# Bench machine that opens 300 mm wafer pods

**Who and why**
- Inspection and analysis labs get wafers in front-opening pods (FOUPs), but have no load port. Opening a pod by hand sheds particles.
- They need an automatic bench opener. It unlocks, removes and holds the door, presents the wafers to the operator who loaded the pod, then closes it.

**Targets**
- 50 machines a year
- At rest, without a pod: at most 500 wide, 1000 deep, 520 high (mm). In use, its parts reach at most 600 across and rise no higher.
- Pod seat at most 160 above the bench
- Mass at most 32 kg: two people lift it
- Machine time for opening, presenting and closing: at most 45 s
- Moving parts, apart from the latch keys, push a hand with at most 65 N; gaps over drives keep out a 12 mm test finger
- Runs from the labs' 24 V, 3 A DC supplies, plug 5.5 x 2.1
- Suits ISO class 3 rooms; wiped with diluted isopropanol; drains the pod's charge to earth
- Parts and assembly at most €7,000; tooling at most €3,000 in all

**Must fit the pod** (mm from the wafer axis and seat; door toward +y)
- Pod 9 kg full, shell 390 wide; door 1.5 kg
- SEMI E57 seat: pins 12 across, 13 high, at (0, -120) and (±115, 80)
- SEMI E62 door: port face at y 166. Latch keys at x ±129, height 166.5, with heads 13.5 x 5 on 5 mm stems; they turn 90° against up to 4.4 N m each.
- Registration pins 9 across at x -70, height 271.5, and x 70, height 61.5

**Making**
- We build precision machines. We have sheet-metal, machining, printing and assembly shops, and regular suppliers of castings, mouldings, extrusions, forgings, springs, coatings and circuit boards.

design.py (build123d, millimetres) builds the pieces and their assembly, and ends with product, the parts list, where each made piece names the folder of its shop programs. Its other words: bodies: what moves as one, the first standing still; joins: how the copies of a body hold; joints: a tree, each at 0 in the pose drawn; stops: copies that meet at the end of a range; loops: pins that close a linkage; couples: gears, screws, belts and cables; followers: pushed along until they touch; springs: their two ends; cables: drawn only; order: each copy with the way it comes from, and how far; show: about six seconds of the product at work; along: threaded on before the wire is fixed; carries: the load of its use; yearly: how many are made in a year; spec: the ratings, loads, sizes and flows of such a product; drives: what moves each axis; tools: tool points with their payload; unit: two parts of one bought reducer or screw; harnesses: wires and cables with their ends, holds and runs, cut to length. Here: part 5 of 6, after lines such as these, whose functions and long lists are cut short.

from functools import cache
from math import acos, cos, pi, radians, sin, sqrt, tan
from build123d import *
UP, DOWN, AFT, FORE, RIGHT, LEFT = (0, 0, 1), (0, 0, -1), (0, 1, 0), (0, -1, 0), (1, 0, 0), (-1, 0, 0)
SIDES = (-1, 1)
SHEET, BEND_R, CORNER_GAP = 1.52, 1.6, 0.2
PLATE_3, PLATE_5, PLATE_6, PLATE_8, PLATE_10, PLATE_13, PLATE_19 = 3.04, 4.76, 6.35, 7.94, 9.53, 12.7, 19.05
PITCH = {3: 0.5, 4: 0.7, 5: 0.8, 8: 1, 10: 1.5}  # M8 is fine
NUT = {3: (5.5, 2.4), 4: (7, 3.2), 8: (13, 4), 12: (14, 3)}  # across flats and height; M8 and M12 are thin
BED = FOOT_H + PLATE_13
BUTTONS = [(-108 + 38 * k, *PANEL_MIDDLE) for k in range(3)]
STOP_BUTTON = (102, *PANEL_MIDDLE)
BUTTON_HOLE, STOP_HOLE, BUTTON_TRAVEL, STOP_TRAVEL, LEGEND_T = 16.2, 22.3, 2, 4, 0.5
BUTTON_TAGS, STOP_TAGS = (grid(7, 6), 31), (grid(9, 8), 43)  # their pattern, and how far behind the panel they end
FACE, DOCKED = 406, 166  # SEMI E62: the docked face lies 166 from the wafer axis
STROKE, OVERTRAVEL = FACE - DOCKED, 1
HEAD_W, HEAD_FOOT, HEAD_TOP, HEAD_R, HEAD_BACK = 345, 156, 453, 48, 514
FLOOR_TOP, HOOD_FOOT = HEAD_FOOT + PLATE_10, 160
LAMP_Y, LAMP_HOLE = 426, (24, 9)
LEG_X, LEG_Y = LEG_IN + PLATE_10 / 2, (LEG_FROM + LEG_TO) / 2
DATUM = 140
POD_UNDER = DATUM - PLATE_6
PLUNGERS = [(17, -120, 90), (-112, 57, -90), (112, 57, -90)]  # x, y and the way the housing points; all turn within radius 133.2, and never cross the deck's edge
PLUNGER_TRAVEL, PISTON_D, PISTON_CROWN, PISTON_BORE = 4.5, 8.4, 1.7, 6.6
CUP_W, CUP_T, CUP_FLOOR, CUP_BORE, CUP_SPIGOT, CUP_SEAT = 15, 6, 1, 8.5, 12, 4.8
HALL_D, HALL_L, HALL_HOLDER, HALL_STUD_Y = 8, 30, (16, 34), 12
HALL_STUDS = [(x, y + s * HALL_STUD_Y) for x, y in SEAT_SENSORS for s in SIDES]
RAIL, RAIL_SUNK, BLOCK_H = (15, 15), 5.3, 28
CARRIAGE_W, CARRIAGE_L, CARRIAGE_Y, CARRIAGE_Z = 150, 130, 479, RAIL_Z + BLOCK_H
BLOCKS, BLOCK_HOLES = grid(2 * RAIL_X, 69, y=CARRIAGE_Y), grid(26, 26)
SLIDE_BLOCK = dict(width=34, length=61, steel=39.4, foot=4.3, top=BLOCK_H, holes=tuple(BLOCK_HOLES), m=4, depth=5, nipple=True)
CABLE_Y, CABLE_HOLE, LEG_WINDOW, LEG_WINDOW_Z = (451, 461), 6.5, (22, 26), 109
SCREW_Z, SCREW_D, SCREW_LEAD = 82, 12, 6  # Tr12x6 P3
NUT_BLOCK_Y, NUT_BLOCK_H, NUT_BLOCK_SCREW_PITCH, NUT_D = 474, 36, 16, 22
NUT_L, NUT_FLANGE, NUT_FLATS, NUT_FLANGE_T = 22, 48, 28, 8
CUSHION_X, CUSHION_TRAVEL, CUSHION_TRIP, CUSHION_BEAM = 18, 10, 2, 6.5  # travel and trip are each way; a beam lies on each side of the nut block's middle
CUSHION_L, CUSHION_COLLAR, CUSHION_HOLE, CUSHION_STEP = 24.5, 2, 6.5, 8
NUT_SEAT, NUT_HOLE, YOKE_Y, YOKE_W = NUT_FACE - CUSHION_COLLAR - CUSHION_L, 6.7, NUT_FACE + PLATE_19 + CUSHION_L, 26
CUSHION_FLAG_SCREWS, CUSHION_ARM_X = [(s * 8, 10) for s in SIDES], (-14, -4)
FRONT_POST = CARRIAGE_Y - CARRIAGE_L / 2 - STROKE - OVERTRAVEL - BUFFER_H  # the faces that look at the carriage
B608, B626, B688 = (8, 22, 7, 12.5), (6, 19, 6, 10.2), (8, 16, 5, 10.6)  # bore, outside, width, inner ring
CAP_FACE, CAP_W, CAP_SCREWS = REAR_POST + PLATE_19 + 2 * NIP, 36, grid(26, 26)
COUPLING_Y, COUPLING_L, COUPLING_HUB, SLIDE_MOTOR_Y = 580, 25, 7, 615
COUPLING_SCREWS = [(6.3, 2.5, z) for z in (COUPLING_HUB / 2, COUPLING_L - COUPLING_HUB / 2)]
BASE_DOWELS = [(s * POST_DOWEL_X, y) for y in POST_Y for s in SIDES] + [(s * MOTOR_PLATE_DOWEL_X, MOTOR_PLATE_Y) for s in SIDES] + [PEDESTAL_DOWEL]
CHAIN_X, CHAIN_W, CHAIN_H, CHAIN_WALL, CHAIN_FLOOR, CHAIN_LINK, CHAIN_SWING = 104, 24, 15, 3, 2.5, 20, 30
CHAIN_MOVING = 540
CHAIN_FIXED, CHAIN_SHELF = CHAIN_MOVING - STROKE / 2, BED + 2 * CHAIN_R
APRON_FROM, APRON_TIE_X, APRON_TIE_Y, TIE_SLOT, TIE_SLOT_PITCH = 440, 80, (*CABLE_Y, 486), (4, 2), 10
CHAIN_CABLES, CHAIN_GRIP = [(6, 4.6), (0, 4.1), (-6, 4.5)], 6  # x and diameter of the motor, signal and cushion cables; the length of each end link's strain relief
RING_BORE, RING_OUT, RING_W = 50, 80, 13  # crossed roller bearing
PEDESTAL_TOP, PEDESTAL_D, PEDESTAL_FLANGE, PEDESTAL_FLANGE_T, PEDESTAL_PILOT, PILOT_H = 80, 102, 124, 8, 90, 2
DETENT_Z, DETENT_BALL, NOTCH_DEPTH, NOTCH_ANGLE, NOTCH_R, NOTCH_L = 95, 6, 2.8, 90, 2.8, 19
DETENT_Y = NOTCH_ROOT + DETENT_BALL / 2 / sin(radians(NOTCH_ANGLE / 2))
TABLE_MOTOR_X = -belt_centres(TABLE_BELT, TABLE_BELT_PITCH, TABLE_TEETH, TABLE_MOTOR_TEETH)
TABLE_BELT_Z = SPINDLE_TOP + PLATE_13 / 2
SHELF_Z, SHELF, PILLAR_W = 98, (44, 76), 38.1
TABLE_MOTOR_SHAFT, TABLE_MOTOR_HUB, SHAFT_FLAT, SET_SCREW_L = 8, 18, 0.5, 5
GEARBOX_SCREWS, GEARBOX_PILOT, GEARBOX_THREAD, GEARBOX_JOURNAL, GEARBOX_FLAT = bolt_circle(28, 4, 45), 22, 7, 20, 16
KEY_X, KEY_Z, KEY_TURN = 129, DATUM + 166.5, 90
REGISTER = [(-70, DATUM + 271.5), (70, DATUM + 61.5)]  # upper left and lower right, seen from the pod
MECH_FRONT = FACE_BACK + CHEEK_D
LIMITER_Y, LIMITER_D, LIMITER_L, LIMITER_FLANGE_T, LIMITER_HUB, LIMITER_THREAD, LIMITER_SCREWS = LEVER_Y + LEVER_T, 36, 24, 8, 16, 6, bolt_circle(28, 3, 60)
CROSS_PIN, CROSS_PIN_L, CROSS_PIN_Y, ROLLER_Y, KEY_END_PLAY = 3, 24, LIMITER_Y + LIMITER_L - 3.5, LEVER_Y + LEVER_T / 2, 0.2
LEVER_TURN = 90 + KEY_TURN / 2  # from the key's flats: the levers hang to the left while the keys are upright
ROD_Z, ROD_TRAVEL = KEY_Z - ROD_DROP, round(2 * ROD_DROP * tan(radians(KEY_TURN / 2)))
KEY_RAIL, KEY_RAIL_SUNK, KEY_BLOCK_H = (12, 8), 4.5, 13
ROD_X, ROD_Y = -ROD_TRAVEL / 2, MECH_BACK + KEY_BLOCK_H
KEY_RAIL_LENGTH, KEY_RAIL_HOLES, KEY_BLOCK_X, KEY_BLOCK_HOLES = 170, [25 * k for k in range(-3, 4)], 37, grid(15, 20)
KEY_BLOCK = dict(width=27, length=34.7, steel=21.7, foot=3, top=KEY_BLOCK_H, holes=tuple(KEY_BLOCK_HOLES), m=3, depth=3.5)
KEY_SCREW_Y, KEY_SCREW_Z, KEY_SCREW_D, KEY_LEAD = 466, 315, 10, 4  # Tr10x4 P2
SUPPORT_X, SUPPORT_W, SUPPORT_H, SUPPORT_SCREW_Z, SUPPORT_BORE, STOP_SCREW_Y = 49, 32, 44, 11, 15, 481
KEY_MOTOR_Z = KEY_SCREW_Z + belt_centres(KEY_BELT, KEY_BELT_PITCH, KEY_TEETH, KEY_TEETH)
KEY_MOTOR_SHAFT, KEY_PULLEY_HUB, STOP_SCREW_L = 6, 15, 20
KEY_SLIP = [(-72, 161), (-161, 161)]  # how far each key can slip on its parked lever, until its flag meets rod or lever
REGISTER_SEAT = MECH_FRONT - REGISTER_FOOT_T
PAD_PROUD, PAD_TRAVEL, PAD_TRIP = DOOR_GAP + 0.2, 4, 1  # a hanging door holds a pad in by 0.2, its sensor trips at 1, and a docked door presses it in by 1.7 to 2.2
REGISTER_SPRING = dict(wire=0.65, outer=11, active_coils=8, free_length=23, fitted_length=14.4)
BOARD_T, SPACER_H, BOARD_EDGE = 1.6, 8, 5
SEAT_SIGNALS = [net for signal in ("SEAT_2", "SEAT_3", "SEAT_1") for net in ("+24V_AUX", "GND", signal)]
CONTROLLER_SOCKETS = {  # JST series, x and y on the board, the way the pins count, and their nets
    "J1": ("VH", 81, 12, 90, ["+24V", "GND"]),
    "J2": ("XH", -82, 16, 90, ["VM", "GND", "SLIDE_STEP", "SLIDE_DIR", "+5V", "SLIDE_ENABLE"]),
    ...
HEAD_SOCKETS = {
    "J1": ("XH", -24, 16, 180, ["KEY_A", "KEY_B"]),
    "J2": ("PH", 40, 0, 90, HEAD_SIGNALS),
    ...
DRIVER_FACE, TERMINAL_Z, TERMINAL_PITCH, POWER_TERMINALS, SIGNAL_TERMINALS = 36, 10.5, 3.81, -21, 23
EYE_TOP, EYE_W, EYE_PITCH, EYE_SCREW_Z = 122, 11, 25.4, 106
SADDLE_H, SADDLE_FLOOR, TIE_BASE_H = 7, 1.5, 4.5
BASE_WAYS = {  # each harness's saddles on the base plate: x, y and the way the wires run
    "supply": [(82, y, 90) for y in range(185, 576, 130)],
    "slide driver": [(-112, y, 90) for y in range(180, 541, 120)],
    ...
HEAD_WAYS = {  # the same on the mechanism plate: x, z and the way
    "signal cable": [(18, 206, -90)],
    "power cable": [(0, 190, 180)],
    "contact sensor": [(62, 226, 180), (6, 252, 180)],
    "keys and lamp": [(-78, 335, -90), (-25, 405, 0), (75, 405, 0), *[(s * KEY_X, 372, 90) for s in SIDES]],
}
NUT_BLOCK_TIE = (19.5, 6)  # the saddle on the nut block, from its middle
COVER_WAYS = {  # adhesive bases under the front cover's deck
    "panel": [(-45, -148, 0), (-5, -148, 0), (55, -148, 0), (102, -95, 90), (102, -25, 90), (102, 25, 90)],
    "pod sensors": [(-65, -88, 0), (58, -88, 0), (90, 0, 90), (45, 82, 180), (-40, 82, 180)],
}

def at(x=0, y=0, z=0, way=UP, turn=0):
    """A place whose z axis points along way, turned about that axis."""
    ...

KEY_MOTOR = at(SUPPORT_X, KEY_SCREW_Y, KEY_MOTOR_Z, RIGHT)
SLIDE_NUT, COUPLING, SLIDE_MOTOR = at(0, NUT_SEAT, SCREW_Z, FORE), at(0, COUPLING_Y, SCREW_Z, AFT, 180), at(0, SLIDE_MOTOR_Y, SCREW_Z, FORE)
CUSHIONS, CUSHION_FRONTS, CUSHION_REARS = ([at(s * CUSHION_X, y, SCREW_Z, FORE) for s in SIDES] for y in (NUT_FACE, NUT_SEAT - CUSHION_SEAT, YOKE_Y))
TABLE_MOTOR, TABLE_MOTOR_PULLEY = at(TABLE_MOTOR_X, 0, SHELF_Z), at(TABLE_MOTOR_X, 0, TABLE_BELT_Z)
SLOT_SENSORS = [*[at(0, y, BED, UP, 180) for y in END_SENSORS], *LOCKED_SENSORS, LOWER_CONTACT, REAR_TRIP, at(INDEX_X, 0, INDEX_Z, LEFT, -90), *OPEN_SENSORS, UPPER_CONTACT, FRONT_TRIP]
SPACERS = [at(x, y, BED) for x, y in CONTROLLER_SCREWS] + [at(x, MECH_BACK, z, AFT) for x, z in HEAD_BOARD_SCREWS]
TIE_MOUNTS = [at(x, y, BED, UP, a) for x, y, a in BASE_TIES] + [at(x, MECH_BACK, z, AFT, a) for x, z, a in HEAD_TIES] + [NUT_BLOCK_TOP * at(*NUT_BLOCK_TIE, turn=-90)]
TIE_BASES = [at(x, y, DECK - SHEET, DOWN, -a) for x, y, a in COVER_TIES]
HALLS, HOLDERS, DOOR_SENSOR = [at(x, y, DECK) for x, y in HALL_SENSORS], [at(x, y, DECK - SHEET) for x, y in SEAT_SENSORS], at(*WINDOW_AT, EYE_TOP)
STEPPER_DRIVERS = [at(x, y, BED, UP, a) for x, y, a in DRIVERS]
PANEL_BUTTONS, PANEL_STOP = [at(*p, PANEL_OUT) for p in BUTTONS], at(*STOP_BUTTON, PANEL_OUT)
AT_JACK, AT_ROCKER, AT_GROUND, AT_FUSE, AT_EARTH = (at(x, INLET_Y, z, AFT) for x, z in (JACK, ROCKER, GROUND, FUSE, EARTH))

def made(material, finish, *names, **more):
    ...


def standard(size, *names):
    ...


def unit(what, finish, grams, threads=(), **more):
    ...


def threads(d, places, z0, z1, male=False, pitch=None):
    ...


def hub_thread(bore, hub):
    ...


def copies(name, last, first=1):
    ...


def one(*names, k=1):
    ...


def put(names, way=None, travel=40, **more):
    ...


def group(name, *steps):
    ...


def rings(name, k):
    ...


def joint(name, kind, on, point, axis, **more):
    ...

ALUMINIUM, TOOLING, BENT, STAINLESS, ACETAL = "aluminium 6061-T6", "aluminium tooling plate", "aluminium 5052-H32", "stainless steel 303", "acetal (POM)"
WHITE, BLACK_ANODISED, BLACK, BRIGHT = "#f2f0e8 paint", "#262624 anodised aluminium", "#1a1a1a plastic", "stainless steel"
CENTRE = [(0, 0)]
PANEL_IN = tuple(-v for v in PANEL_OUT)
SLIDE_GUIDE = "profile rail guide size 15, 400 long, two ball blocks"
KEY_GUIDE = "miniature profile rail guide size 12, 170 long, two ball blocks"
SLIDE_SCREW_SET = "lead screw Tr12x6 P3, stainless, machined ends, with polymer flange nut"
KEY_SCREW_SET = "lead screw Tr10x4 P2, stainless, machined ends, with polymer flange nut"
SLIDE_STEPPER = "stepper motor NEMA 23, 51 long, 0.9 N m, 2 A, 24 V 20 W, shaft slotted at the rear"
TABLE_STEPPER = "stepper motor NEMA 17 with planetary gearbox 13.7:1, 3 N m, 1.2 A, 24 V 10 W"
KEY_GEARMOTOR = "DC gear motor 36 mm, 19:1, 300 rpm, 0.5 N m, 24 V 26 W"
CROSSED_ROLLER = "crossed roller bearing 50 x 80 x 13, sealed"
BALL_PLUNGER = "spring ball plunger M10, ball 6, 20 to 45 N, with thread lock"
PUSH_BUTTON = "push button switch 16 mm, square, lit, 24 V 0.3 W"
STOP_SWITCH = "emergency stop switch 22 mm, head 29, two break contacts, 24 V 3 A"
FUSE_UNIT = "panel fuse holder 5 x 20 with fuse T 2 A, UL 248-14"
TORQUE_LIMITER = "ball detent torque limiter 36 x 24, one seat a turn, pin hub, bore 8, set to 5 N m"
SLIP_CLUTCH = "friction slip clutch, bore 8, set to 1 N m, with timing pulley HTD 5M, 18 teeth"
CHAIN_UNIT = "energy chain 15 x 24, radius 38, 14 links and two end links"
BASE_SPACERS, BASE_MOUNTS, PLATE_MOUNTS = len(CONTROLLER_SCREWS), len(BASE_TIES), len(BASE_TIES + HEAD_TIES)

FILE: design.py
DOWELS = [("Base dowel", len(BASE_DOWELS), "Base plate-1"), ("Leg dowel", 2, "Carriage-1"), ("Table dowel", 1, "Table pulley-1"), ("Cheek dowel", 4, "Head floor-1"), ("Rod dowel", 2, "Key rod-1"),
          ("Detent dowel", 2, "Clamp ring-1"), ("Hub dowel", 1, "Table hub-1"), *[(name, 2, "Mechanism plate-1") for name in ("Mechanism dowel", "Support dowel", "Rail pin")]]


# ---- Wiring

SENSOR_COLOURS, PHASE_COLOURS = ("brown", "blue", "black"), {"A+": "black", "A-": "green", "B+": "red", "B-": "blue"}
CORE_COLOURS = ("brown", "white", "green", "yellow", "grey", "pink", "blue", "red")
IN_CHAIN = {"via": ["fixed", 327, "moving"], "chain": True}


def spot(place, *local):
    return [round(v, 2) for v in (place * Pos(*local)).position]


def heading(place, way):
    return [round(v, 3) for v in (place * Pos(*way)).position - place.position]


def controller(ref):
    return {"board": "Controller board-1", "ref": ref}


def junction(ref, **more):
    return {"board": "Head board-1", "ref": ref, **more}


def terminal(copy, by, place, local, out, row=RIGHT, **more):
    """Where wires end on a bought unit, given in the unit's own coordinates."""
    return {"on": copy, "by": by, "at": spot(place, *local), "out": heading(place, out), "row": heading(place, row), **more}


def switch_tags(copy, place, pattern, depth):
    return terminal(copy, "solder", place, (0, 0, -depth), DOWN, pins={str(k): spot(place, x, y, -depth) for k, (x, y) in enumerate(pattern, 1)})


def driver_terminals(k, y):
    return terminal(f"Stepper driver-{k}", "ferrule", STEPPER_DRIVERS[k - 1], (DRIVER_FACE, y, TERMINAL_Z), RIGHT, AFT, pitch=TERMINAL_PITCH)


def slot_lead(k):
    return terminal(f"Slot sensor-{k}", "lead", SLOT_SENSORS[k - 1], (0, 12, 3.5), AFT, pitch=1.2)


def hall_lead(k):
    return terminal(f"Hall sensor-{k}", "lead", HALLS[k - 1], (0, 0, -HALL_L), DOWN, pitch=1.2)


def ties(way, *bundles):
    """The holds t1, t2, ... of one way; bundles: how thick the harness is at each, the last for all that follow."""
    mounts = [(f"Tie mount-{k}", p, SADDLE_H) for k, p in enumerate(TIE_MOUNTS, 1)] + [(f"Tie base-{k}", p, TIE_BASE_H) for k, p in enumerate(TIE_BASES, 1)]
    owners = [name for name, places in (BASE_WAYS | HEAD_WAYS | {"nut block": [NUT_BLOCK_TIE]} | COVER_WAYS).items() for _ in places]
    own = [mount for mount, owner in zip(mounts, owners) if owner == way]
    return {f"t{k}": {"tie": copy, "at": spot(p, 0, 0, height + bundles[:k][-1] / 2), "along": heading(p, RIGHT)} for k, (copy, p, height) in enumerate(own, 1)}


def sensor_wires(sensor, plug, nets, first=1):
    """Supply, return and output, from the plug's pin first onward."""
    return [[nets[first - 1 + k], f"{plug}.{first + k}", f"{sensor}.{k + 1}", f"AWG26 {colour}", 0.02] for k, colour in enumerate(SENSOR_COLOURS)]


def driver_harness(name, k, ref, amps, runs):
    nets = CONTROLLER_SOCKETS[ref][-1]
    return {"name": name, "after": "Bracket screw-6", "holds": ties(name.lower(), 4.2), "runs": runs,
            "ends": {"ctl": controller(ref), "power": driver_terminals(k, POWER_TERMINALS - 2 * TERMINAL_PITCH), "signals": driver_terminals(k, SIGNAL_TERMINALS)},
            "wires": [*[[nets[n], f"ctl.{n + 1}", f"power.{n + 1}", f"AWG22 {colour}", amps] for n, colour in enumerate(("red", "black"))],
                      *[[nets[n + 2], f"ctl.{n + 3}", f"signals.{n + 1}", f"AWG24 {colour}", 0.03] for n, colour in enumerate(("white", "grey", "orange", "violet"))]]}


def motor_leads(name, k, outlet, amps, holds, run):
    return {"name": name, "after": "Driver screw-4", "holds": holds, "runs": [{"via": run, "cover": "sleeve"}],
            "ends": {"motor": terminal(f"{name} case-1", "lead", *outlet, pitch=1.7), "driver": driver_terminals(k, POWER_TERMINALS + TERMINAL_PITCH)},
            "wires": [[f"M{k}_{phase}", f"motor.{n}", f"driver.{n}", f"AWG22 {colour}", amps] for n, (phase, colour) in enumerate(PHASE_COLOURS.items(), 1)]}


def sensor_cable(ref):
    return {"kind": "3x0.14 cable", "d": 3.5, "from": "ctl", "to": "sensor",
            "cores": [[net, str(n), str(n), colour, 0.03] for n, (net, colour) in enumerate(zip(CONTROLLER_SOCKETS[ref][-1], SENSOR_COLOURS), 1)]}


def chain_holds(name, k):
    """A cable's saddles on the base plate, the strain reliefs at both ends of the energy chain, and its tie on the chain bracket."""
    (offset, d), grip = CHAIN_CABLES[k], CHAIN_LINK + CHAIN_GRIP / 2
    return {**ties(name.lower(), d),
            "fixed": {"by": "Energy chain-1", "at": (CHAIN_X + offset, CHAIN_FIXED - grip, BED + CHAIN_H / 2), "along": AFT},
            "moving": {"by": "Chain end-1", "at": (CHAIN_X + offset, CHAIN_MOVING - grip, CHAIN_SHELF + CHAIN_H / 2), "along": AFT},
            "apron": {"tie": "Chain bracket-1", "at": (APRON_TIE_X, APRON_TIE_Y[k], CHAIN_SHELF + d / 2), "along": LEFT}}


def chain_cable(name, k, kind, refs, amps, head_way, to_chain, to_apron, to_head, to_board):
    """From the controller through the energy chain and the right leg to the head board."""
    d, y = CHAIN_CABLES[k][1], CABLE_Y[k]
    through_leg = [(52, y, 104), (LEG_X, y, 124), (LEG_X, y, FLOOR_TOP)]
    return {"name": name, "after": "Mechanism screw-4",
            "ends": {"ctl": controller(refs[0]), "head": junction(refs[1], fitted_in_place=True)},
            "holds": {**chain_holds(name, k), "top": ties(head_way, d)["t1"]},
            "runs": [["ctl", *to_chain, "fixed"], IN_CHAIN, ["moving", to_apron, "apron", to_head, *through_leg, "top", *to_board, "head"]],
            "cables": [{"kind": kind, "d": d, "from": "ctl", "to": "head",
                        "cores": [[net, str(n), str(n), colour, amps] for n, (net, colour) in enumerate(zip(HEAD_SOCKETS[refs[1]][-1], CORE_COLOURS), 1)]}]}


HARNESSES = [
    {"name": "Supply", "after": "Bracket screw-6",
     "ends": {"ctl": controller("J1"),
              "jack": terminal("Supply jack-1", "solder", AT_JACK, (0, 0, -13), DOWN, pitch=4),
              "fuse": terminal("Fuse holder-1", "solder", AT_FUSE, (0, 0, -32), DOWN, pitch=6.5),
              "switch": terminal("Power switch-1", "spade 4.8", AT_ROCKER, (0, 0, -17), DOWN, pitch=7),
              "stud": terminal("Ground stud-1", "ring M4", AT_GROUND, (0, 0, -SHEET - NUT[4][1]), LEFT, DOWN)},
     "holds": {**ties("supply", 3), "y": {"at": (80, 606, 58), "along": (0, 0.6, 0.8)}},
     "runs": [["ctl", 85, (81, 140, 62), "t1", 131, "t2", 131, "t3", 131, "t4", 43, "y"], ["y", 55, "jack"], ["y", 55, "fuse"], ["y", 55, "switch"], ["y", 65, (82, 645, 64), "stud"]],
     "wires": [["+24V_IN", "jack.1", "fuse.1", "AWG20 red", 3], ["+24V_FUSED", "fuse.2", "switch.1", "AWG20 red", 3], ["+24V", "switch.2", "ctl.1", "AWG20 red", 3],
               ["GND", "jack.2", "ctl.2", "AWG20 black", 3], ["GND", "jack.2", "stud.1", "AWG20 green"]]},
    driver_harness("Slide driver", 1, "J2", 0.9, [["ctl", 90, (-96, 138, 62), "t1", 121, "t2", 121, "t3", 121, "t4", 55, "power"], ["t4", 80, (-85, 566, 33), "signals"]]),
    driver_harness("Table driver", 2, "J3", 0.5, [["ctl", 85, (78, 76, 62), "t1", 71, "t2", 66, "t3", 55, "power"], ["t3", 115, (-35, -74, 48), "signals"]]),
    motor_leads("Slide motor", 1, (SLIDE_MOTOR, (-34, 0, -45.5), LEFT, AFT), 2, {}, ["motor", 145, (-85, 630, 68), (-102, 578, 56), "driver"]),
    motor_leads("Table motor", 2, (TABLE_MOTOR, (23.5, -8, -63.5), FORE, UP), 1.2, ties("table motor", 4.6), ["motor", 49, "t1", 80, (-50, -80, 31), "driver"]),
    {"name": "End sensors", "after": "Driver screw-4",
     "ends": {"ctl": controller("J7"), "front": slot_lead(1), "rear": slot_lead(2)},
     "holds": ties("end sensors", 2.9, 2),
     "runs": [["ctl", 65, (-31, 152, 58), "t1", 81, "t2", 81, "t3", 81, "t4", 62, "rear"], ["t1", 48, "front"]],
     "wires": [*sensor_wires("front", "ctl", CONTROLLER_SOCKETS["J7"][-1]), *sensor_wires("rear", "ctl", CONTROLLER_SOCKETS["J7"][-1], 4)]},
    {"name": "Door sensor", "after": "Bracket screw-6",
     "ends": {"ctl": controller("J6"), "sensor": terminal("Door sensor-1", "lead", DOOR_SENSOR, (0, -15.5, -9), FORE)},
     "holds": ties("door sensor", 3.5),
     "runs": [["ctl", 105, (-78, 158, 68), (-91, 182, 48), "t1", 81, "t2", 130, (-88, 330, 72), "sensor"]],
     "cables": [sensor_cable("J6")]},
    {"name": "Home sensor", "after": "Bracket screw-6",
     "ends": {"ctl": controller("J11"), "sensor": hall_lead(7)},
     "runs": [["ctl", 60, "sensor"]],
     "wires": sensor_wires("sensor", "ctl", CONTROLLER_SOCKETS["J11"][-1])},
    {"name": "Index sensor", "after": "Bracket screw-6",
     "ends": {"ctl": controller("J16"), "sensor": slot_lead(7)},
     "runs": [["ctl", 115, (56, 66, 80), (70, 40, 104), "sensor"]],
     "wires": sensor_wires("sensor", "ctl", CONTROLLER_SOCKETS["J16"][-1])},
    {"name": "Cushion sensor", "after": "Bracket screw-6",
     "ends": {"ctl": controller("J12"), "jacket": {"by": "strip", "body": "head", "at": (60, APRON_TIE_Y[2], 106.5), "along": LEFT}, "rear": slot_lead(6), "front": slot_lead(11)},
     "holds": {**chain_holds("Cushion sensor", 2), "block": ties("nut block", 2)["t1"]},
     "runs": [["ctl", 147, (34, 150, 78), (72, 160, 74), (90, 182, 54), "t1", 126, "t2", 63, "fixed"], IN_CHAIN, ["moving", 44, (96, 495, 109), "apron", 20, "jacket"],
              ["jacket", 80, (14, 504, 103), "rear"], ["jacket", 58, (29, 497, 108), "block", 58, (12, 446, 104), "front"]],
     "cables": [{"kind": "6x0.14 chain cable", "d": CHAIN_CABLES[2][1], "from": "ctl", "to": "jacket",
                 "cores": [[net, str(n), str(n), colour, 0.05] for n, (net, colour) in enumerate(zip(CONTROLLER_SOCKETS["J12"][-1], CORE_COLOURS), 1)]}],
     "wires": [[CONTROLLER_SOCKETS["J12"][-1][core - 1], f"jacket.{core}", f"{sensor}.{n}", f"AWG26 {CORE_COLOURS[core - 1]}", 0.05]
               for sensor, cores in (("rear", (2, 3, 1)), ("front", (5, 4, 6))) for n, core in enumerate(cores, 1)]},
    chain_cable("Head power", 0, "2x0.34 chain cable", ("J4", "J1"), 1.1, "power cable",
                [130, (92, 138, 74), (116, 168, 50), "t1", 126, "t2", 64], 85, 146, [128, (-52, 488, 194)]),
    chain_cable("Head signals", 1, "8x0.08 chain cable", ("J5", "J2"), 0.12, "signal cable",
                [135, (54, 144, 72), (98, 160, 56), "t1", 126, "t2", 78], 71, 146, [118, (10, 484, 238)]),
    {"name": "Contact sensor", "after": "Mechanism screw-4",
     "ends": {"j5": junction("J5"), "sensor": slot_lead(5)},
     "holds": ties("contact sensor", 2),
     "runs": [["sensor", 60, (88, 472, 218), "t1", 70, (34, 454, 228), "t2", 95, (-42, 475, 252), "j5"]],
     "wires": sensor_wires("sensor", "j5", HEAD_SOCKETS["J5"][-1])},
    {"name": "Keys and lamp", "after": "Mechanism screw-4",
     "ends": {**{ref.lower(): junction(ref) for ref in ("J3", "J4", "J6", "J7", "J8")}, **{f"s{k}": slot_lead(k) for k in (3, 4, 8, 9, 10)},
              "motor": terminal("Key motor case-1", "solder", KEY_MOTOR, (0, 0, -98), DOWN, AFT, pitch=26.5),
              "lamp": terminal("Status lamp-1", "flag", at(0, LAMP_Y, HEAD_TOP), (0, 1.4, -17), AFT, pitch=10.5)},
     "holds": {**ties("keys and lamp", 5.8, 3.7, 2.9), "y": {"at": (-72, 486, 266), "along": UP}},
     "runs": [["j6", 60, "y", 85, (-76, 480, 298), "t1", 47, "motor"], ["j7", 48, "y"], ["j8", 44, "y"], ["j3", 75, (-45, 484, 244), "y"], ["j4", 60, (-55, 480, 242), "y"],
              ["t1", 110, (-88, 456, 376), (-112, 454, 392), "t4"], ["t4", 40, "s3"], ["t4", 40, "s8"], ["t1", 105, (-82, 474, 385), (-88, 479, 404), "s10"],
              ["t1", 110, (-68, 452, 388), "t2", 140, (22, 478, 412), (6, 465, 438), "lamp"], ["t2", 101, "t3", 75, (116, 453, 399), "t5"], ["t5", 40, "s4"], ["t5", 40, "s9"]],
     "wires": [["KEY_A", "j6.1", "motor.1", "AWG22 red", 1.1], ["KEY_B", "j6.2", "motor.2", "AWG22 black", 1.1],
               ["+24V_AUX", "j7.1", "lamp.1", "AWG24 brown", 0.02], ["STATUS_LAMP", "j7.2", "lamp.2", "AWG24 white", 0.02],
               *[wire for k, ref, first in ((3, "J3", 1), (8, "J3", 4), (4, "J4", 1), (9, "J4", 4), (10, "J8", 1)) for wire in sensor_wires(f"s{k}", ref.lower(), HEAD_SOCKETS[ref][-1], first)]]},
    {"name": "Panel", "after": f"Tie base-{len(TIE_BASES)}",
     "ends": {"ctl": controller("J9"), "relay": controller("J10"), "stop": switch_tags("Stop body-1", PANEL_STOP, *STOP_TAGS),
              **{f"b{k}": switch_tags(f"Button body-{k}", p, *BUTTON_TAGS) for k, p in enumerate(PANEL_BUTTONS, 1)}},
     "holds": {**ties("panel", 2.9, 3.3, 3.3, 4.7), "y": {"at": (72, 100, 88), "along": LEFT}},
     "runs": [["b1", 95, (-95, -142, 92), "t1", 41, "t2", 61, "t3", 85, "t4", 71, "t5", 51, "t6", 105, (100, 85, 105), "y", 80, "ctl"], ["b2", 65, (-68, -146, 92), "t1"], ["b3", 70, (-30, -146, 92), "t2"],
              ["stop", 85, (100, -128, 85), "t4"], ["y", 65, "relay"]],
     "wires": [*[[f"BUTTON_{k}", f"ctl.{k}", f"b{k}.1", "AWG26 white", 0.01] for k in (1, 2, 3)], *[[f"LAMP_{k}", f"ctl.{k + 4}", f"b{k}.3", "AWG26 grey", 0.02] for k in (1, 2, 3)],
               *[["GND", a, b, "AWG26 blue", 0.01] for a, b in (("ctl.4", "b2.2"), ("b2.2", "b1.2"))], ["+24V_AUX", "ctl.9", "b3.2", "AWG26 brown", 0.07],
               *[["+24V_AUX", a, b, "AWG26 brown", 0.04] for a, b in (("ctl.8", "b3.4"), ("b3.4", "b2.4"), ("b2.4", "b1.4"))],
               *[[net, f"relay.{n}", f"stop.{n}", "AWG24 yellow", 0.02] for n, net in enumerate(CONTROLLER_SOCKETS["J10"][-1], 1)]]},
    {"name": "Pod sensors", "after": f"Tie base-{len(TIE_BASES)}",
     "ends": {"home": controller("J8"), "turned": controller("J15"), **{f"h{k}": hall_lead(k) for k in range(1, len(HOLDERS) + 1)}},
     "holds": {**ties("pod sensors", 2, 2.9, 3.5, 4), "y": {"at": (-75, 90, 84), "along": DOWN}},
     "runs": [["h6", 95, (-112, -74, 82), (-95, -88, 110), "t1", 124, "t2", 110, (86, -70, 118), "t3", 120, (86, 66, 118), "t4", 86, "t5", 65, (-72, 85, 110), "y", 95, (-58, 92, 62), (-40, 80, 70), "home"],
              ["h1", 90, (22, -108, 82), (32, -92, 108), "t2"], ["h5", 100, (108, -56, 82), (92, -36, 106), "t3"], ["h3", 100, (106, 68, 82), (78, 80, 108), "t4"],
              ["h2", 85, (-110, 72, 82), (-88, 88, 102), "y"], ["h4", 95, (-28, 118, 82), (-64, 98, 102), "y"], ["y", 85, (-80, 80, 62), (-70, 70, 68), "turned"]],
     "wires": [wire for plug, sensors in (("home", (2, 3, 1)), ("turned", (5, 6, 4))) for n, k in enumerate(sensors) for wire in sensor_wires(f"h{k}", plug, SEAT_SIGNALS, 3 * n + 1)]},
]

product = {
    "name": "Benchtop automatic FOUP opener",
    "yearly": 50,
    "pieces": {
        **made(TOOLING, "aluminium", "Base plate", "Mechanism plate"),
        **made(ALUMINIUM, BLACK_ANODISED, "Pod plate", "Face plate", "Leg", "Head floor", "Table hub", "Home block"),
        **made(ALUMINIUM, "aluminium", "Carriage", "Nut block", "Front post", "Rear post", "Bearing cap", "Motor plate", "Pedestal", "Clamp ring", "Spindle cap", "Table pulley", "Detent block", "Motor pillar",
               "Motor shelf", "Home sensor arm", "Sensor holder", "Cheek", "Contact block", "Key lever", "Key rod", "Nut carriage", "Key motor bracket", "Cushion yoke"),
        **made(ALUMINIUM, "aluminium", "Screw support", threads=threads(4, [(STOP_SCREW_Y - KEY_SCREW_Y, 0)], 0, PLATE_10)),
        **made(BENT, WHITE, "Front cover", "Seam strap", "Rear cover", "Deck rib", "Centre strip", "Hood", "Hood back"),
        **made(BENT, "aluminium", "Inlet bracket", "Door sensor bracket", "Index bracket", "Chain bracket", "Slide flag", "Cushion flag", "Belt flange", "Key flag"),
        **made(STAINLESS, BRIGHT, "Screw collar", "Cushion rod", "Cushion sleeve", "Spindle", "Seat plunger", "Key housing", "Roller pin"),
        **made("stainless steel 17-4PH", BRIGHT, "Latch key"),  # from bar that is sold aged, H1150
        **made("stainless steel 304", BRIGHT, "Cushion spring", "Plunger spring", "Registration spring", "Leg shim"),
        **made("phosphor bronze", "bronze", "Ground wiper", flexible=True),
        **made(ACETAL, BLACK, "Pod guide", "Pod lip", "Plunger housing", "Door pad"),  # a static-dissipative grade
        **made("PEEK ESD", BLACK, "Kinematic pin", "Registration pin", "Roller"),
        **made("acrylic", "#2a2424 plastic", "Deck window"),
        **made("FR4", "green", "Controller board", "Head board"),
        **standard("ISO4762 M3x6", "Rod screw"),
        **standard("ISO4762 M3x8", "Sensor screw", "Key rail screw", "Coupling screw"),
        **standard("ISO4762 M3x10", "Door sensor screw"),
        **standard("ISO4762 M3x12", "Bearing cap screw", "Contact block screw", "Key nut screw", "Key motor screw"),
        **standard("ISO4762 M4x8", "Cushion end screw"),
        **standard("ISO4762 M4x10", "Block screw"),
        **standard("ISO4762 M4x12", "Slide motor screw", "Clamp ring screw", "Spindle cap screw", "Shelf screw"),
        **standard("ISO4762 M4x16", "Leg screw", "Motor plate screw", "Pillar screw", "Mechanism screw", "Nut carriage screw", "Support screw"),
        **standard("ISO4762 M4x20", "Rail screw", "Brace screw", "Floor screw"),
        **standard("ISO4762 M4x25", "Cushion screw"),
        **standard("ISO4762 M5x16", "Post screw"),
        **standard("ISO4762 M5x20", "Pedestal screw"),
        **standard("ISO4762 M5x25", "Cheek screw"),
        **standard("ISO4762 M5x30", "Hub screw"),
        **standard("ISO7380 M3x6", "Board screw", "Tie mount screw", "Wiper screw", "Key flag screw"),
        **standard("ISO7380 M3x8", "Flag screw", "Cushion flag screw", "Belt flange screw", "Hood screw"),
        **standard("ISO7380 M3x12", "Lip screw"),
        **standard("ISO7380 M3x16", "Guide screw"),
        **standard("ISO7380 M4x8", "Seam screw", "Inlet screw", "Earth screw"),
        **standard("ISO7380 M4x10", "Cover screw", "Strip screw", "Bracket screw", "Pin screw", "Driver screw"),
        **standard("ISO7380 M4x12", "Registration screw"),
        **standard("ISO7380 M4x25", "Detent screw"),
        **standard("ISO7380 M5x16", "Foot screw"),
        **standard("ISO10642 M3x8", "Chain screw"),
        **standard("ISO10642 M3x10", "Table motor screw"),
        **standard("ISO10642 M3x12", "Under screw", "Housing screw", "Limiter screw"),
        **standard("ISO10642 M4x16", "Pod plate screw", "Face screw"),
        **standard("ISO4026 M3x5", "Pulley set screw"),
        **standard("ISO4026 M4x20", "Stop screw"),
        **standard("ISO4032 M3", "Sensor nut", "Chain nut", "Index nut"),
        **standard("ISO4032 M4", "Stop screw nut", "Ground nut"),
        **standard("ISO4035 M8x1", "Lock nut", "Barrel nut"),
        **standard("ISO7089 M3", "Guide washer"),
        **standard("ISO7089 M4", "Shelf washer", "Support washer", "Cushion washer", "Earth washer", "Strip washer"),
        **standard("thick washer DIN 7349, 4.3 x 12 x 1.6", "Floor washer", "Registration washer"),
        **standard("shim ring 6 x 10 x 0.5", "Key screw shim"),
        **standard("ISO2338 3x24", "Cross pin"),
        **standard("ISO2338 4x8", "Rail pin"),
        **standard("ISO2338 4x12", "Base dowel", "Leg dowel", "Cheek dowel", "Mechanism dowel", "Support dowel", "Rod dowel", "Hub dowel"),
        **standard("ISO2338 4x20", "Detent dowel"),
        **standard("ISO2338 4x24", "Table dowel"),
        **standard("ISO2338 4x40", "Pad tail"),
        **standard("CLINCH M4", "Clinch nut"),
        **standard("STUD M3x12", "Sensor stud"),
        **standard("STUD M4x12", "Ground stud"),
        **{f"{name} {side}": {"bought": f"BEARING {size}"} for name, size in (("Slide bearing", 608), ("Key bearing", 688), ("Support bearing", 626)) for side in ("inner", "outer")},
        "Plunger magnet": {"bought": "MAGNET 3x3"},
        "Home magnet": {"bought": "MAGNET 6x3"},
        "Supply jack": {"bought": "JACK 5.5x2.1"},
        "Power switch": {"bought": "SWITCH rocker"},
        "Foot": unit("rubber foot 30 x 14 with steel washer", "black rubber", 11, material="rubber NBR"),
        "Buffer": unit("rubber buffer 10 x 5 with stud M4", "black rubber", 2, threads(4, CENTRE, 0, -8, True)),
        "Slide rail": unit(SLIDE_GUIDE, "steel", 580),
        "Slide block": unit(SLIDE_GUIDE, "steel", 180, threads(4, BLOCK_HOLES, BLOCK_H, BLOCK_H - SLIDE_BLOCK["depth"])),
        "Key rail": unit(KEY_GUIDE, "steel", 110),
        "Key block": unit(KEY_GUIDE, "steel", 34, threads(3, KEY_BLOCK_HOLES, KEY_BLOCK_H, KEY_BLOCK_H - KEY_BLOCK["depth"])),
        "Slide lead screw": unit(SLIDE_SCREW_SET, BRIGHT, 300, threads(8, CENTRE, CAP_FACE + 2 - FRONT_POST, COUPLING_Y - 0.5 - FRONT_POST, True)),
        "Slide nut": unit(SLIDE_SCREW_SET, "#d8cf9c plastic", 20, threads(3, CUSHION_FLAG_SCREWS, NUT_FLANGE_T, 0)),
        "Key lead screw": unit(KEY_SCREW_SET, BRIGHT, 55),
        "Key nut": unit(KEY_SCREW_SET, "#d8cf9c plastic", 7),
        "Limiter flange": unit(TORQUE_LIMITER, "blackened steel", 48, threads(3, LIMITER_SCREWS, 0, LIMITER_THREAD)),
        "Limiter hub": unit(TORQUE_LIMITER, "blackened steel", 60),
        "Coupling": unit("beam coupling 19 x 25, bores 6.35, clamp hubs", "aluminium", 17,
                         [{"male": False, "d": 3, "pitch": PITCH[3], "from": [x, -0.4, z], "to": [x, -7, z]} for x, _, z in COUPLING_SCREWS]),
        "Slide motor case": unit(SLIDE_STEPPER, "black paint", 605),
        "Slide motor shaft": unit(SLIDE_STEPPER, "steel", 15),
        "Table motor case": unit(TABLE_STEPPER, "black paint", 430, threads(3, GEARBOX_SCREWS, 0, -GEARBOX_THREAD)),
        "Table motor shaft": unit(TABLE_STEPPER, "steel", 20),
        "Key motor case": unit(KEY_GEARMOTOR, "zinc steel", 390, threads(3, GEARBOX_SCREWS, 0, -GEARBOX_THREAD)),
        "Key motor shaft": unit(KEY_GEARMOTOR, "steel", 12),
        "Table bearing inner": unit(CROSSED_ROLLER, "steel", 115),
        "Table bearing outer": unit(CROSSED_ROLLER, "steel", 155),
        "Slip hub": unit(SLIP_CLUTCH, "blackened steel", 27, hub_thread(TABLE_MOTOR_SHAFT, TABLE_MOTOR_HUB)),
        "Table motor pulley": unit(SLIP_CLUTCH, "aluminium", 12),
        "Key pulley": unit("timing pulley HTD 3M, 20 teeth, bore 6", "aluminium", 11, hub_thread(KEY_MOTOR_SHAFT, KEY_PULLEY_HUB)),
        "Table belt": unit("timing belt HTD 450-5M-9", "black rubber", 16, material="rubber PU"),
        "Key belt": unit("timing belt HTD 150-3M-9", "black rubber", 4, material="rubber PU"),
        "Detent body": unit(BALL_PLUNGER, BRIGHT, 9, threads(10, CENTRE, -1, 22, True)),
        "Detent ball": unit(BALL_PLUNGER, "white plastic", 0.2),
        "Energy chain": unit(CHAIN_UNIT, BLACK, 45),
        "Chain end": unit(CHAIN_UNIT, BLACK, 3),
        "Slot sensor": unit("slotted photo sensor, gap 5, unmodulated, NPN 100 mA, light-on or dark-on, 24 V 0.4 W", BLACK, 4),
        "Hall sensor": unit("Hall switch sensor in a barrel M8x1 x 30, 9 mT, NPN, 24 V 0.2 W", BRIGHT, 8, threads(HALL_D, CENTRE, 0, -HALL_L, True)),
        "Door sensor": unit("diffuse photoelectric sensor, range 100, 24 V 0.7 W", BLACK, 12,
                            [{"male": False, "d": 3, "pitch": 0.5, "from": [-EYE_W / 2, s * EYE_PITCH / 2, EYE_SCREW_Z - EYE_TOP], "to": [EYE_W / 2, s * EYE_PITCH / 2, EYE_SCREW_Z - EYE_TOP]} for s in SIDES]),
        "Stepper driver": unit("stepper driver 24 V, 2.2 A, loss 2 W", "black paint", 90),
        "Button body": unit(PUSH_BUTTON, BLACK, 8, threads(16, CENTRE, 0, -11, True, 1)),
        "Button lens": unit(PUSH_BUTTON, "#e4ded6 plastic", 1.5),
        "Button nut": unit("ring nut M16x1 of the push button", BLACK, 1, threads(16, CENTRE, 0, 4, pitch=1)),
        "Stop legend": unit("legend disc 60 for the emergency stop", "#e8c020 plastic", 2),
        "Stop body": unit(STOP_SWITCH, BLACK, 28, threads(22, CENTRE, 0, -12, True, 1)),
        "Stop mushroom": unit(STOP_SWITCH, "#d83038 plastic", 7),
        "Stop nut": unit("ring nut M22x1 of the emergency stop", BLACK, 2, threads(22, CENTRE, 0, 5, pitch=1)),
        "Status lamp": unit("rectangular snap-in LED indicator, smoked lens, 24 V 0.3 W", "#3a3630 plastic", 5),
        "Fuse holder": unit(FUSE_UNIT, BLACK, 7, threads(12, CENTRE, 0, -10, True, 1)),
        "Fuse holder nut": unit("nut M12x1 of the fuse holder", BLACK, 1, threads(12, CENTRE, 0, 3, pitch=1)),
        "Board spacer": unit("hexagon spacer M3 x 8, male and female", "brass", 1.8, threads(3, CENTRE, 0, -6, True) + threads(3, CENTRE, SPACER_H, SPACER_H - 6)),
        "Tie mount": unit("cable tie saddle 15 x 9.5", "white plastic", 0.8),
        "Tie base": unit("self-adhesive cable tie base 19 x 19", "white plastic", 0.9, material="ABS"),
    },
    "bodies": {
        "frame": ["Base plate-1"],
        "head": [*one("Carriage", "Nut block", "Slide flag", "Chain bracket", "Chain end", "Head floor", "Face plate", "Hood", "Hood back", "Status lamp", "Mechanism plate",
                      "Key rail", "Key motor bracket", "Key motor case", "Key belt", "Head board"),
                 *copies("Slide block", 4), *copies("Block screw", 16), *copies("Leg", 2), *copies("Leg screw", 4), *copies("Brace screw", 4), *copies("Flag screw", 2),
                 *copies("Cushion spring", 2), *copies("Support washer", 2), *copies("Leg shim", 2), *copies("Floor washer", 4),
                 *copies("Registration pin", 2), *copies("Registration washer", 2), *copies("Registration screw", 2),
                 *copies("Leg dowel", 2), *copies("Cheek dowel", 4), *copies("Mechanism dowel", 2), *copies("Support dowel", 2), *copies("Rail pin", 2),
                 *copies("Bracket screw", 2), *copies("Chain screw", 4, 3), *copies("Chain nut", 2), *copies("Floor screw", 4), *copies("Cheek", 2), *copies("Cheek screw", 4), *copies("Face screw", 6),
                 *copies("Hood screw", 4), *copies("Mechanism screw", 4), *copies("Registration spring", 2), *copies("Contact block", 2), *copies("Contact block screw", 4),
                 *copies("Slot sensor", 6, 3), *copies("Sensor screw", 12, 5), *copies("Slot sensor", 11, 8), *copies("Sensor screw", 22, 15),
                 *copies("Key housing", 2), *copies("Housing screw", 6), *copies("Key bearing outer", 4), *copies("Key rail screw", 7), *copies("Screw support", 2), *copies("Support bearing outer", 2),
                 *copies("Stop screw", 2), *copies("Stop screw nut", 2), *copies("Support screw", 6), *copies("Key motor screw", 4),
                 *copies("Board spacer", len(SPACERS), BASE_SPACERS + 1), *copies("Board screw", len(SPACERS), BASE_SPACERS + 1),
                 *copies("Tie mount", len(TIE_MOUNTS), BASE_MOUNTS + 1), *copies("Tie mount screw", len(TIE_MOUNTS), BASE_MOUNTS + 1)],
        "cushion": ["Cushion yoke-1", *copies("Cushion rod", 2), *copies("Cushion sleeve", 2), *copies("Cushion screw", 2), *copies("Cushion washer", 2), *copies("Cushion end screw", 2), *copies("Cushion spring", 4, 3)],
        "return cushion": [*one("Slide nut", "Cushion flag"), *copies("Cushion flag screw", 2)],
        "slide screw": [*one("Slide lead screw", "Screw collar", "Lock nut", "Coupling", "Slide motor shaft"), *copies("Coupling screw", 2), *copies("Slide bearing inner", 3)],
        "table": [*one("Spindle", "Table bearing inner", "Spindle cap", "Table pulley", "Belt flange", "Table dowel", "Table hub", "Hub dowel", "Pod plate", "Home block", "Home magnet"), *copies("Pod guide", 2), *copies("Spindle cap screw", 4),
                  *copies("Hub screw", 4), *copies("Pod plate screw", 4), *copies("Guide screw", 6), *copies("Guide washer", 6), *copies("Pod lip", 2), *copies("Lip screw", 4), *copies("Kinematic pin", 3), *copies("Pin screw", 3),
                  *copies("Plunger housing", 3), *copies("Plunger spring", 3), *copies("Under screw", 5), *copies("Belt flange screw", 4)],
        "table motor": one("Table motor shaft", "Slip hub", "Pulley set screw"),
        "table slip": ["Table motor pulley-1"],
        "detent": ["Detent ball-1"],
        "key rod": [*one("Key rod", "Nut carriage", "Key nut"), *copies("Key block", 2), *copies("Rod screw", 8), *copies("Roller pin", 2),
                    *copies("Rod dowel", 2), *copies("Nut carriage screw", 2), *copies("Key nut screw", 2)],
        "key screw": ["Key lead screw-1", "Key screw shim-1", "Key pulley-1", "Pulley set screw-2", *copies("Support bearing inner", 2)],
        "key motor": ["Key motor shaft-1", "Key pulley-2", "Pulley set screw-3"],

        **{f"key {k}": [*one("Latch key", "Limiter hub", "Cross pin", "Key flag", "Key flag screw", k=k), *copies("Key bearing inner", 2 * k, 2 * k - 1)] for k in (1, 2)},
        **{f"lever {k}": [*one("Key lever", "Limiter flange", k=k), *copies("Limiter screw", 3 * k, 3 * k - 2)] for k in (1, 2)},
        **{f"roller {k}": [f"Roller-{k}"] for k in (1, 2)},
        **{f"door pad {k}": one("Door pad", "Pad tail", k=k) for k in (1, 2)},
        **{f"seat plunger {k}": one("Seat plunger", "Plunger magnet", k=k) for k in (1, 2, 3)},
        **{f"button {k}": [f"Button lens-{k}"] for k in (1, 2, 3)},
        "emergency stop": ["Stop mushroom-1"],
    },
    "joins": [
        ["Seam strap-1", "Front cover-1", "weld"],  # spot welds
        *[[rib, "Rear cover-1", "weld"] for rib in copies("Deck rib", 2)],  # spot welds
        ["Hood back-1", "Hood-1", "weld"],  # TIG
        ["Deck window-1", "Rear cover-1", "glue"],
        *[[base, "Front cover-1", "glue"] for base in copies("Tie base", len(TIE_BASES))],
        ["Status lamp-1", "Hood-1", "snap"],
        ["Power switch-1", "Inlet bracket-1", "snap"],
        ["Ground stud-1", "Inlet bracket-1", "press"],
        *[[nut, "Seam strap-1", "press"] for nut in copies("Clinch nut", 4)],
        *[[nut, "Inlet bracket-1", "press"] for nut in copies("Clinch nut", 7, 5)],
        *[[stud, "Front cover-1", "press"] for stud in copies("Sensor stud", len(HALL_STUDS))],
        *[[pin, plate, "press"] for name, count, plate in DOWELS for pin in copies(name, count)],
        ["Slide bearing outer-1", "Front post-1", "press"],
        *[[f"Pad tail-{k}", f"Door pad-{k}", "press"] for k in (1, 2)],
        ["Coupling-1", "Slide lead screw-1", "clamp"],
        ["Coupling-1", "Slide motor shaft-1", "clamp"],
        ["Home magnet-1", "Home block-1", "glue"],
        *[[f"Plunger magnet-{k}", f"Seat plunger-{k}", "glue"] for k in (1, 2, 3)],
        *[[f"Key bearing outer-{k}", f"Key housing-{(k + 1) // 2}", "press"] for k in (1, 2, 3, 4)],
        *[[f"Cross pin-{k}", f"Latch key-{k}", "press"] for k in (1, 2)],
        *[[f"Roller pin-{k}", "Key rod-1", "press"] for k in (1, 2)],
        *[[f"Support bearing outer-{k}", f"Screw support-{k}", "press"] for k in (1, 2)],
    ],
    "joints": [
        joint("head", "slide", "frame", (0, CARRIAGE_Y, CARRIAGE_Z), FORE, range=[-OVERTRAVEL, STROKE + OVERTRAVEL]),
        joint("cushion", "slide", "head", (0, NUT_BLOCK_Y, SCREW_Z), FORE, range=[0, CUSHION_TRAVEL]),
        joint("return cushion", "slide", "cushion", (0, NUT_SEAT, SCREW_Z), AFT, range=[0, CUSHION_TRAVEL]),
        joint("slide screw", "hinge", "frame", (0, CAP_FACE - B608[2], SCREW_Z), AFT),
        joint("table", "hinge", "frame", (0, 0, PEDESTAL_TOP - RING_W / 2), UP, range=[-180, 180]),
        joint("table motor", "hinge", "frame", (TABLE_MOTOR_X, 0, SHELF_Z), UP),
        joint("table slip", "hinge", "table motor", (TABLE_MOTOR_X, 0, TABLE_BELT_Z), UP, holds_by=one("Slip hub", "Table motor pulley")),
        joint("detent", "slide", "frame", (0, DETENT_Y, DETENT_Z), AFT, range=[0, 2]),
        joint("key rod", "slide", "head", (ROD_X, ROD_Y, ROD_Z), RIGHT, range=[0, ROD_TRAVEL]),
        joint("key screw", "hinge", "head", (SUPPORT_X, KEY_SCREW_Y, KEY_SCREW_Z), LEFT),
        joint("key motor", "hinge", "head", (SUPPORT_X, KEY_SCREW_Y, KEY_MOTOR_Z), LEFT),
        *[joint(f"lever {k}", "hinge", "head", (s * KEY_X, MECH_FRONT, KEY_Z), FORE) for k, s in enumerate(SIDES, 1)],
        *[joint(f"key {k}", "hinge", f"lever {k}", (s * KEY_X, LIMITER_Y, KEY_Z), FORE, range=KEY_SLIP[k - 1], holds_by=one("Limiter flange", "Limiter hub", k=k)) for k, s in enumerate(SIDES, 1)],
        *[joint(f"roller {k}", "hinge", "key rod", (ROD_X + s * KEY_X, ROLLER_Y, ROD_Z), FORE) for k, s in enumerate(SIDES, 1)],
        *[joint(f"door pad {k}", "slide", "head", (x, FACE, z), AFT, range=[0, PAD_TRAVEL]) for k, (x, z) in enumerate(REGISTER, 1)],
        *[joint(f"seat plunger {k}", "slide", "table", (x, y, DATUM), DOWN, range=[0, PLUNGER_TRAVEL]) for k, (x, y, _) in enumerate(PLUNGERS, 1)],
        *[joint(f"button {k}", "slide", "frame", p, PANEL_IN, range=[0, BUTTON_TRAVEL]) for k, p in enumerate(BUTTONS, 1)],
        joint("emergency stop", "slide", "frame", STOP_BUTTON, PANEL_IN, range=[0, STOP_TRAVEL]),
    ],
    "stops": [
        {"joint": "head", "at": -OVERTRAVEL, "between": ["Carriage-1", "Buffer-2"]},
        {"joint": "head", "at": STROKE + OVERTRAVEL, "between": ["Carriage-1", "Buffer-1"]},
        {"joint": "cushion", "at": 0, "between": ["Cushion rod-1", "Nut block-1"]},
        {"joint": "cushion", "at": CUSHION_TRAVEL, "between": ["Cushion sleeve-1", "Nut block-1"]},
        {"joint": "return cushion", "at": 0, "between": ["Cushion flag-1", "Cushion washer-1"]},
        {"joint": "return cushion", "at": CUSHION_TRAVEL, "between": ["Slide nut-1", "Cushion rod-1"]},
        {"joint": "key rod", "at": 0, "between": ["Nut carriage-1", "Stop screw-1"]},
        {"joint": "key rod", "at": ROD_TRAVEL, "between": ["Nut carriage-1", "Stop screw-2"]},
        *[{"joint": f"door pad {k}", "at": end, "between": [f"Door pad-{k}", seat]} for k in (1, 2) for end, seat in ((0, "Face plate-1"), (PAD_TRAVEL, f"Registration pin-{k}"))],
        *[{"joint": f"seat plunger {k}", "at": end, "between": [f"Seat plunger-{k}", seat]} for k in (1, 2, 3) for end, seat in ((0, "Pod plate-1"), (PLUNGER_TRAVEL, f"Plunger housing-{k}"))],
    ],
    "loops": [{"type": "slot", "between": [f"lever {k}", "key rod"], "at": (ROD_X + s * KEY_X, ROLLER_Y, ROD_Z), "axis": FORE, "along": (cos(radians(LEVER_TURN)), 0, -sin(radians(LEVER_TURN)))}
              for k, s in enumerate(SIDES, 1)],
    "couples": [
        {"follows": "slide screw", "drive": "head", "ratio": 360 / SCREW_LEAD, "between": ["Slide lead screw-1", "Slide nut-1"], "unit": True},
        {"follows": "key screw", "drive": "key rod", "ratio": 360 / KEY_LEAD, "between": ["Key lead screw-1", "Key nut-1"], "unit": True},
        {"follows": "key motor", "drive": "key screw", "between": ["Key pulley-2", "Key pulley-1"], "belt": "Key belt-1"},
        {"follows": "table motor", "drive": "table", "between": ["Table motor pulley-1", "Table pulley-1"], "belt": "Table belt-1"},
    ],
    "followers": [{"joint": "detent", "between": ["Detent ball-1", "Spindle-1"], "toward": -1}],
    "springs": [
        *[{"copy": f"Cushion spring-{k}", "from": ["head", spot(p, 0, 0, CUSHION_L)], "to": ["cushion", spot(p, 0, 0, 0)]} for k, p in enumerate(CUSHION_REARS, 1)],
        *[{"copy": f"Cushion spring-{k}", "from": ["cushion", spot(p, 0, 0, CUSHION_COLLAR)], "to": ["return cushion", spot(p, 0, 0, CUSHION_COLLAR + CUSHION_L)]} for k, p in enumerate(CUSHIONS, 3)],
        *[{"copy": f"Registration spring-{k}", "from": ["head", (x, REGISTER_SEAT, z)], "to": [f"door pad {k}", (x, REGISTER_SEAT - REGISTER_SPRING["fitted_length"], z)]} for k, (x, z) in enumerate(REGISTER, 1)],
        *[{"copy": f"Plunger spring-{k}", "from": ["table", (x, y, POD_UNDER - CUP_T + CUP_FLOOR)], "to": [f"seat plunger {k}", (x, y, POD_UNDER + CUP_SEAT - PISTON_CROWN)]}
          for k, (x, y, _) in enumerate(PLUNGERS, 1)],
    ],
    "drives": [
        {"joint": "head", "by": ["Slide motor case-1", "Slide motor shaft-1"], "rated": 200, "peak": 400, "speed": 60, "brake": False},  # 0.4 N m at 600 rpm, the screw 50% efficient
        {"joint": "table", "by": ["Table motor case-1", "Table motor shaft-1"], "rated": 4, "peak": 4.8, "speed": 45, "brake": False},  # the gearbox gives 2 N m; the clutch passes 1 N m, within 20%, to the 4:1 belt
        {"joint": "key rod", "by": ["Key motor case-1", "Key motor shaft-1"], "rated": 360, "peak": 395, "speed": 20, "brake": False},  # 0.5 N m at 300 rpm: 4.4 N m on both keys takes 325 N midway, and each limiter lets go at 5; the bridge's 1.2 A sets the peak
    ],
    "tools": [{"on": "Pod plate-1", "at": (0, 0, KEY_Z), "payload_kg": 9}, {"on": "Face plate-1", "at": (0, FACE - 10, KEY_Z), "payload_kg": 1.5}],
    "carries": [{"on": copies("Kinematic pin", 3), "newtons": 90}, {"on": copies("Latch key", 2), "newtons": 15}],
    # One supply, 24 V DC at 3 A from a separate unit: jack, fuse, power switch, controller, which blocks a reversed supply. The machine draws 1.7 A at most, and the 2 A fuse opens at 2.7.
    # The controller makes its own 5 V at 0.2 A. Sensors and lamps have 24 V behind a 0.5 A resettable fuse. The supply's return is bonded to the ground stud, beside the earth screw.
    # Two force-guided relays in series feed both stepper drivers and the key motor's bridge. Each contact of the emergency stop breaks one coil; only letting go of the third button brings them back.
    # Slide motor, 2 A a phase: driver 1, four leads. Table motor, 1.2 A a phase: driver 2, four leads. Each driver: two supply and four signal wires from the controller.
    # One motor runs at a time. The steppers' watts are what they draw in use; at rated force and speed together they would draw 35 and 14.
    # Key motor, 1.1 A: the bridge, by a 2 x 0.34 chain cable through the right leg and the head board.
    # A locked and an open sensor on each key, a contact sensor on each door pad (both on one line) and the status lamp: five inputs and an output, by an 8 x 0.08 chain cable and the head board.
    # Two cushion sensors: by their own 6 x 0.14 chain cable. Each carries one relay's coil current, and only while it sees light. 39 N on a hand in the head's way, forward or back,
    # a dead emitter, a fouled slot or a broken wire drops the relays without the program, and no button overrides that. The head can then be pushed off by hand against the cushion,
    # or wound back with a screwdriver through the rear cover.
    # Two end sensors, the door sensor, the home and index sensors and three pairs of seat sensors: an input each, three wires. Three lit buttons: an input each; the third's lamp shows motor power.
    # The controller's program is not written. It must keep these interlocks:
    # Relays: it permits them only from a fresh press of the third button, and until the motor voltage fails. Before each stroke it blanks the cushion sensors for 1 ms, and both must answer.
    # Slide: it runs only with the pod seated, the table at home, and both keys reading locked or both reading open; a key that reads neither or both forbids it. It creeps at 10 mm/s
    # over the last 15, or 45 with a door. A door contact before the last 1.5, which takes 3 to 7 N, or a lost seat signal stops it; a hanging door leaves the contact open.
    # Keys: they turn only with the head docked and the door contact closed. The bridge brakes when the first key's sensor darkens, 3 degrees before either end,
    # and the rod creeps onto its stop screw at 4 mm/s.
    # Table: it starts, from either notch, only with the pod seated and the head back. It stops on an index slit's edge, always from one side, and eases back within its backlash so that
    # the detent seats. A slit is due every 5 degrees, and one that comes early or late stops it. Its clutch slips at 35 N at the deck's edge and 21 N over the stop button, at most.
    "cables": [],
    "harnesses": HARNESSES,
    # All set screws, the screws of the bearing caps, and those on the slide, the table and the key rod are set with thread lock.
    # Strap, ribs and hood back are welded in before their covers are coated, long before the steps at which they stand here
    "order": [
        put("Base plate-1"), put(copies("Base dowel", len(BASE_DOWELS)), UP), put(copies("Foot", 4), DOWN), put(copies("Foot screw", 4), DOWN),
        put(copies("Slide rail", 2), UP), put(copies("Rail screw", 14), UP), put(["Slide block-1", "Slide block-3"], AFT, 170), put(["Slide block-2", "Slide block-4"], AFT, 100),
        put(copies("Slot sensor", 2), UP), put(copies("Sensor screw", 4), UP),
        put(copies("Tie mount", BASE_MOUNTS), UP), put(copies("Tie mount screw", BASE_MOUNTS), UP),
        group("front post", put("Front post-1"), put(rings("Slide bearing", 1), AFT), put("Buffer-1", AFT)),
        group("rear post", put("Rear post-1"), put(rings("Slide bearing", 2), AFT), put(rings("Slide bearing", 3), AFT), put("Bearing cap-1", AFT), put(copies("Bearing cap screw", 4), AFT), put("Buffer-2", FORE)),
        group("slide motor", put("Motor plate-1"), put(one("Slide motor case", "Slide motor shaft"), AFT), put(copies("Slide motor screw", 4), AFT, 70)),
        group("slide", put("Carriage-1"), put(copies("Leg dowel", 2), UP), put("Leg-1", UP), put(copies("Leg screw", 2), DOWN),
              put("Nut block-1", RIGHT), put(copies("Brace screw", 2), LEFT), put("Leg-2", RIGHT), put(copies("Brace screw", 4, 3), RIGHT), put(copies("Leg screw", 4, 3), DOWN),
              put(["Slot sensor-6", "Slot sensor-11"], UP, 70), put(copies("Sensor screw", 12, 11) + copies("Sensor screw", 22, 21), UP, 70),
              put(f"Tie mount-{len(TIE_MOUNTS)}", UP, 70), put(f"Tie mount screw-{len(TIE_MOUNTS)}", UP, 70),
              put("Slide flag-1", DOWN), put(copies("Flag screw", 2), DOWN),
              put(copies("Cushion rod", 2), FORE, 60), put(copies("Cushion spring", 2), AFT), put(copies("Cushion sleeve", 2), AFT), put("Cushion yoke-1", AFT), put(copies("Cushion screw", 2), AFT),
              put(copies("Cushion spring", 4, 3), FORE, 60), put(one("Slide lead screw", "Slide nut"), FORE, 200), put("Cushion flag-1", FORE, 320), put(copies("Cushion flag screw", 2), FORE, 60),
              put(copies("Cushion washer", 2), FORE), put(copies("Cushion end screw", 2), FORE),
              put("@front post", FORE), put("@rear post", AFT, 60), put("Screw collar-1", AFT), put("Lock nut-1", AFT), put("Coupling-1", AFT), put("@slide motor", AFT), put(copies("Coupling screw", 2), UP)),
        put("@slide", UP), put(copies("Block screw", 16), UP), put(copies("Post screw", 4), DOWN), put(copies("Motor plate screw", 2), DOWN),
        put("Centre strip-1", UP, 70), *[put(f"Strip screw-{k}", path=[(0, 20, 0), (0, 0, -8), (80 * s, 0, 0)]) for k, s in enumerate(SIDES, 1)],
        put(copies("Strip washer", 2), UP), put(copies("Strip screw", 4, 3), UP),
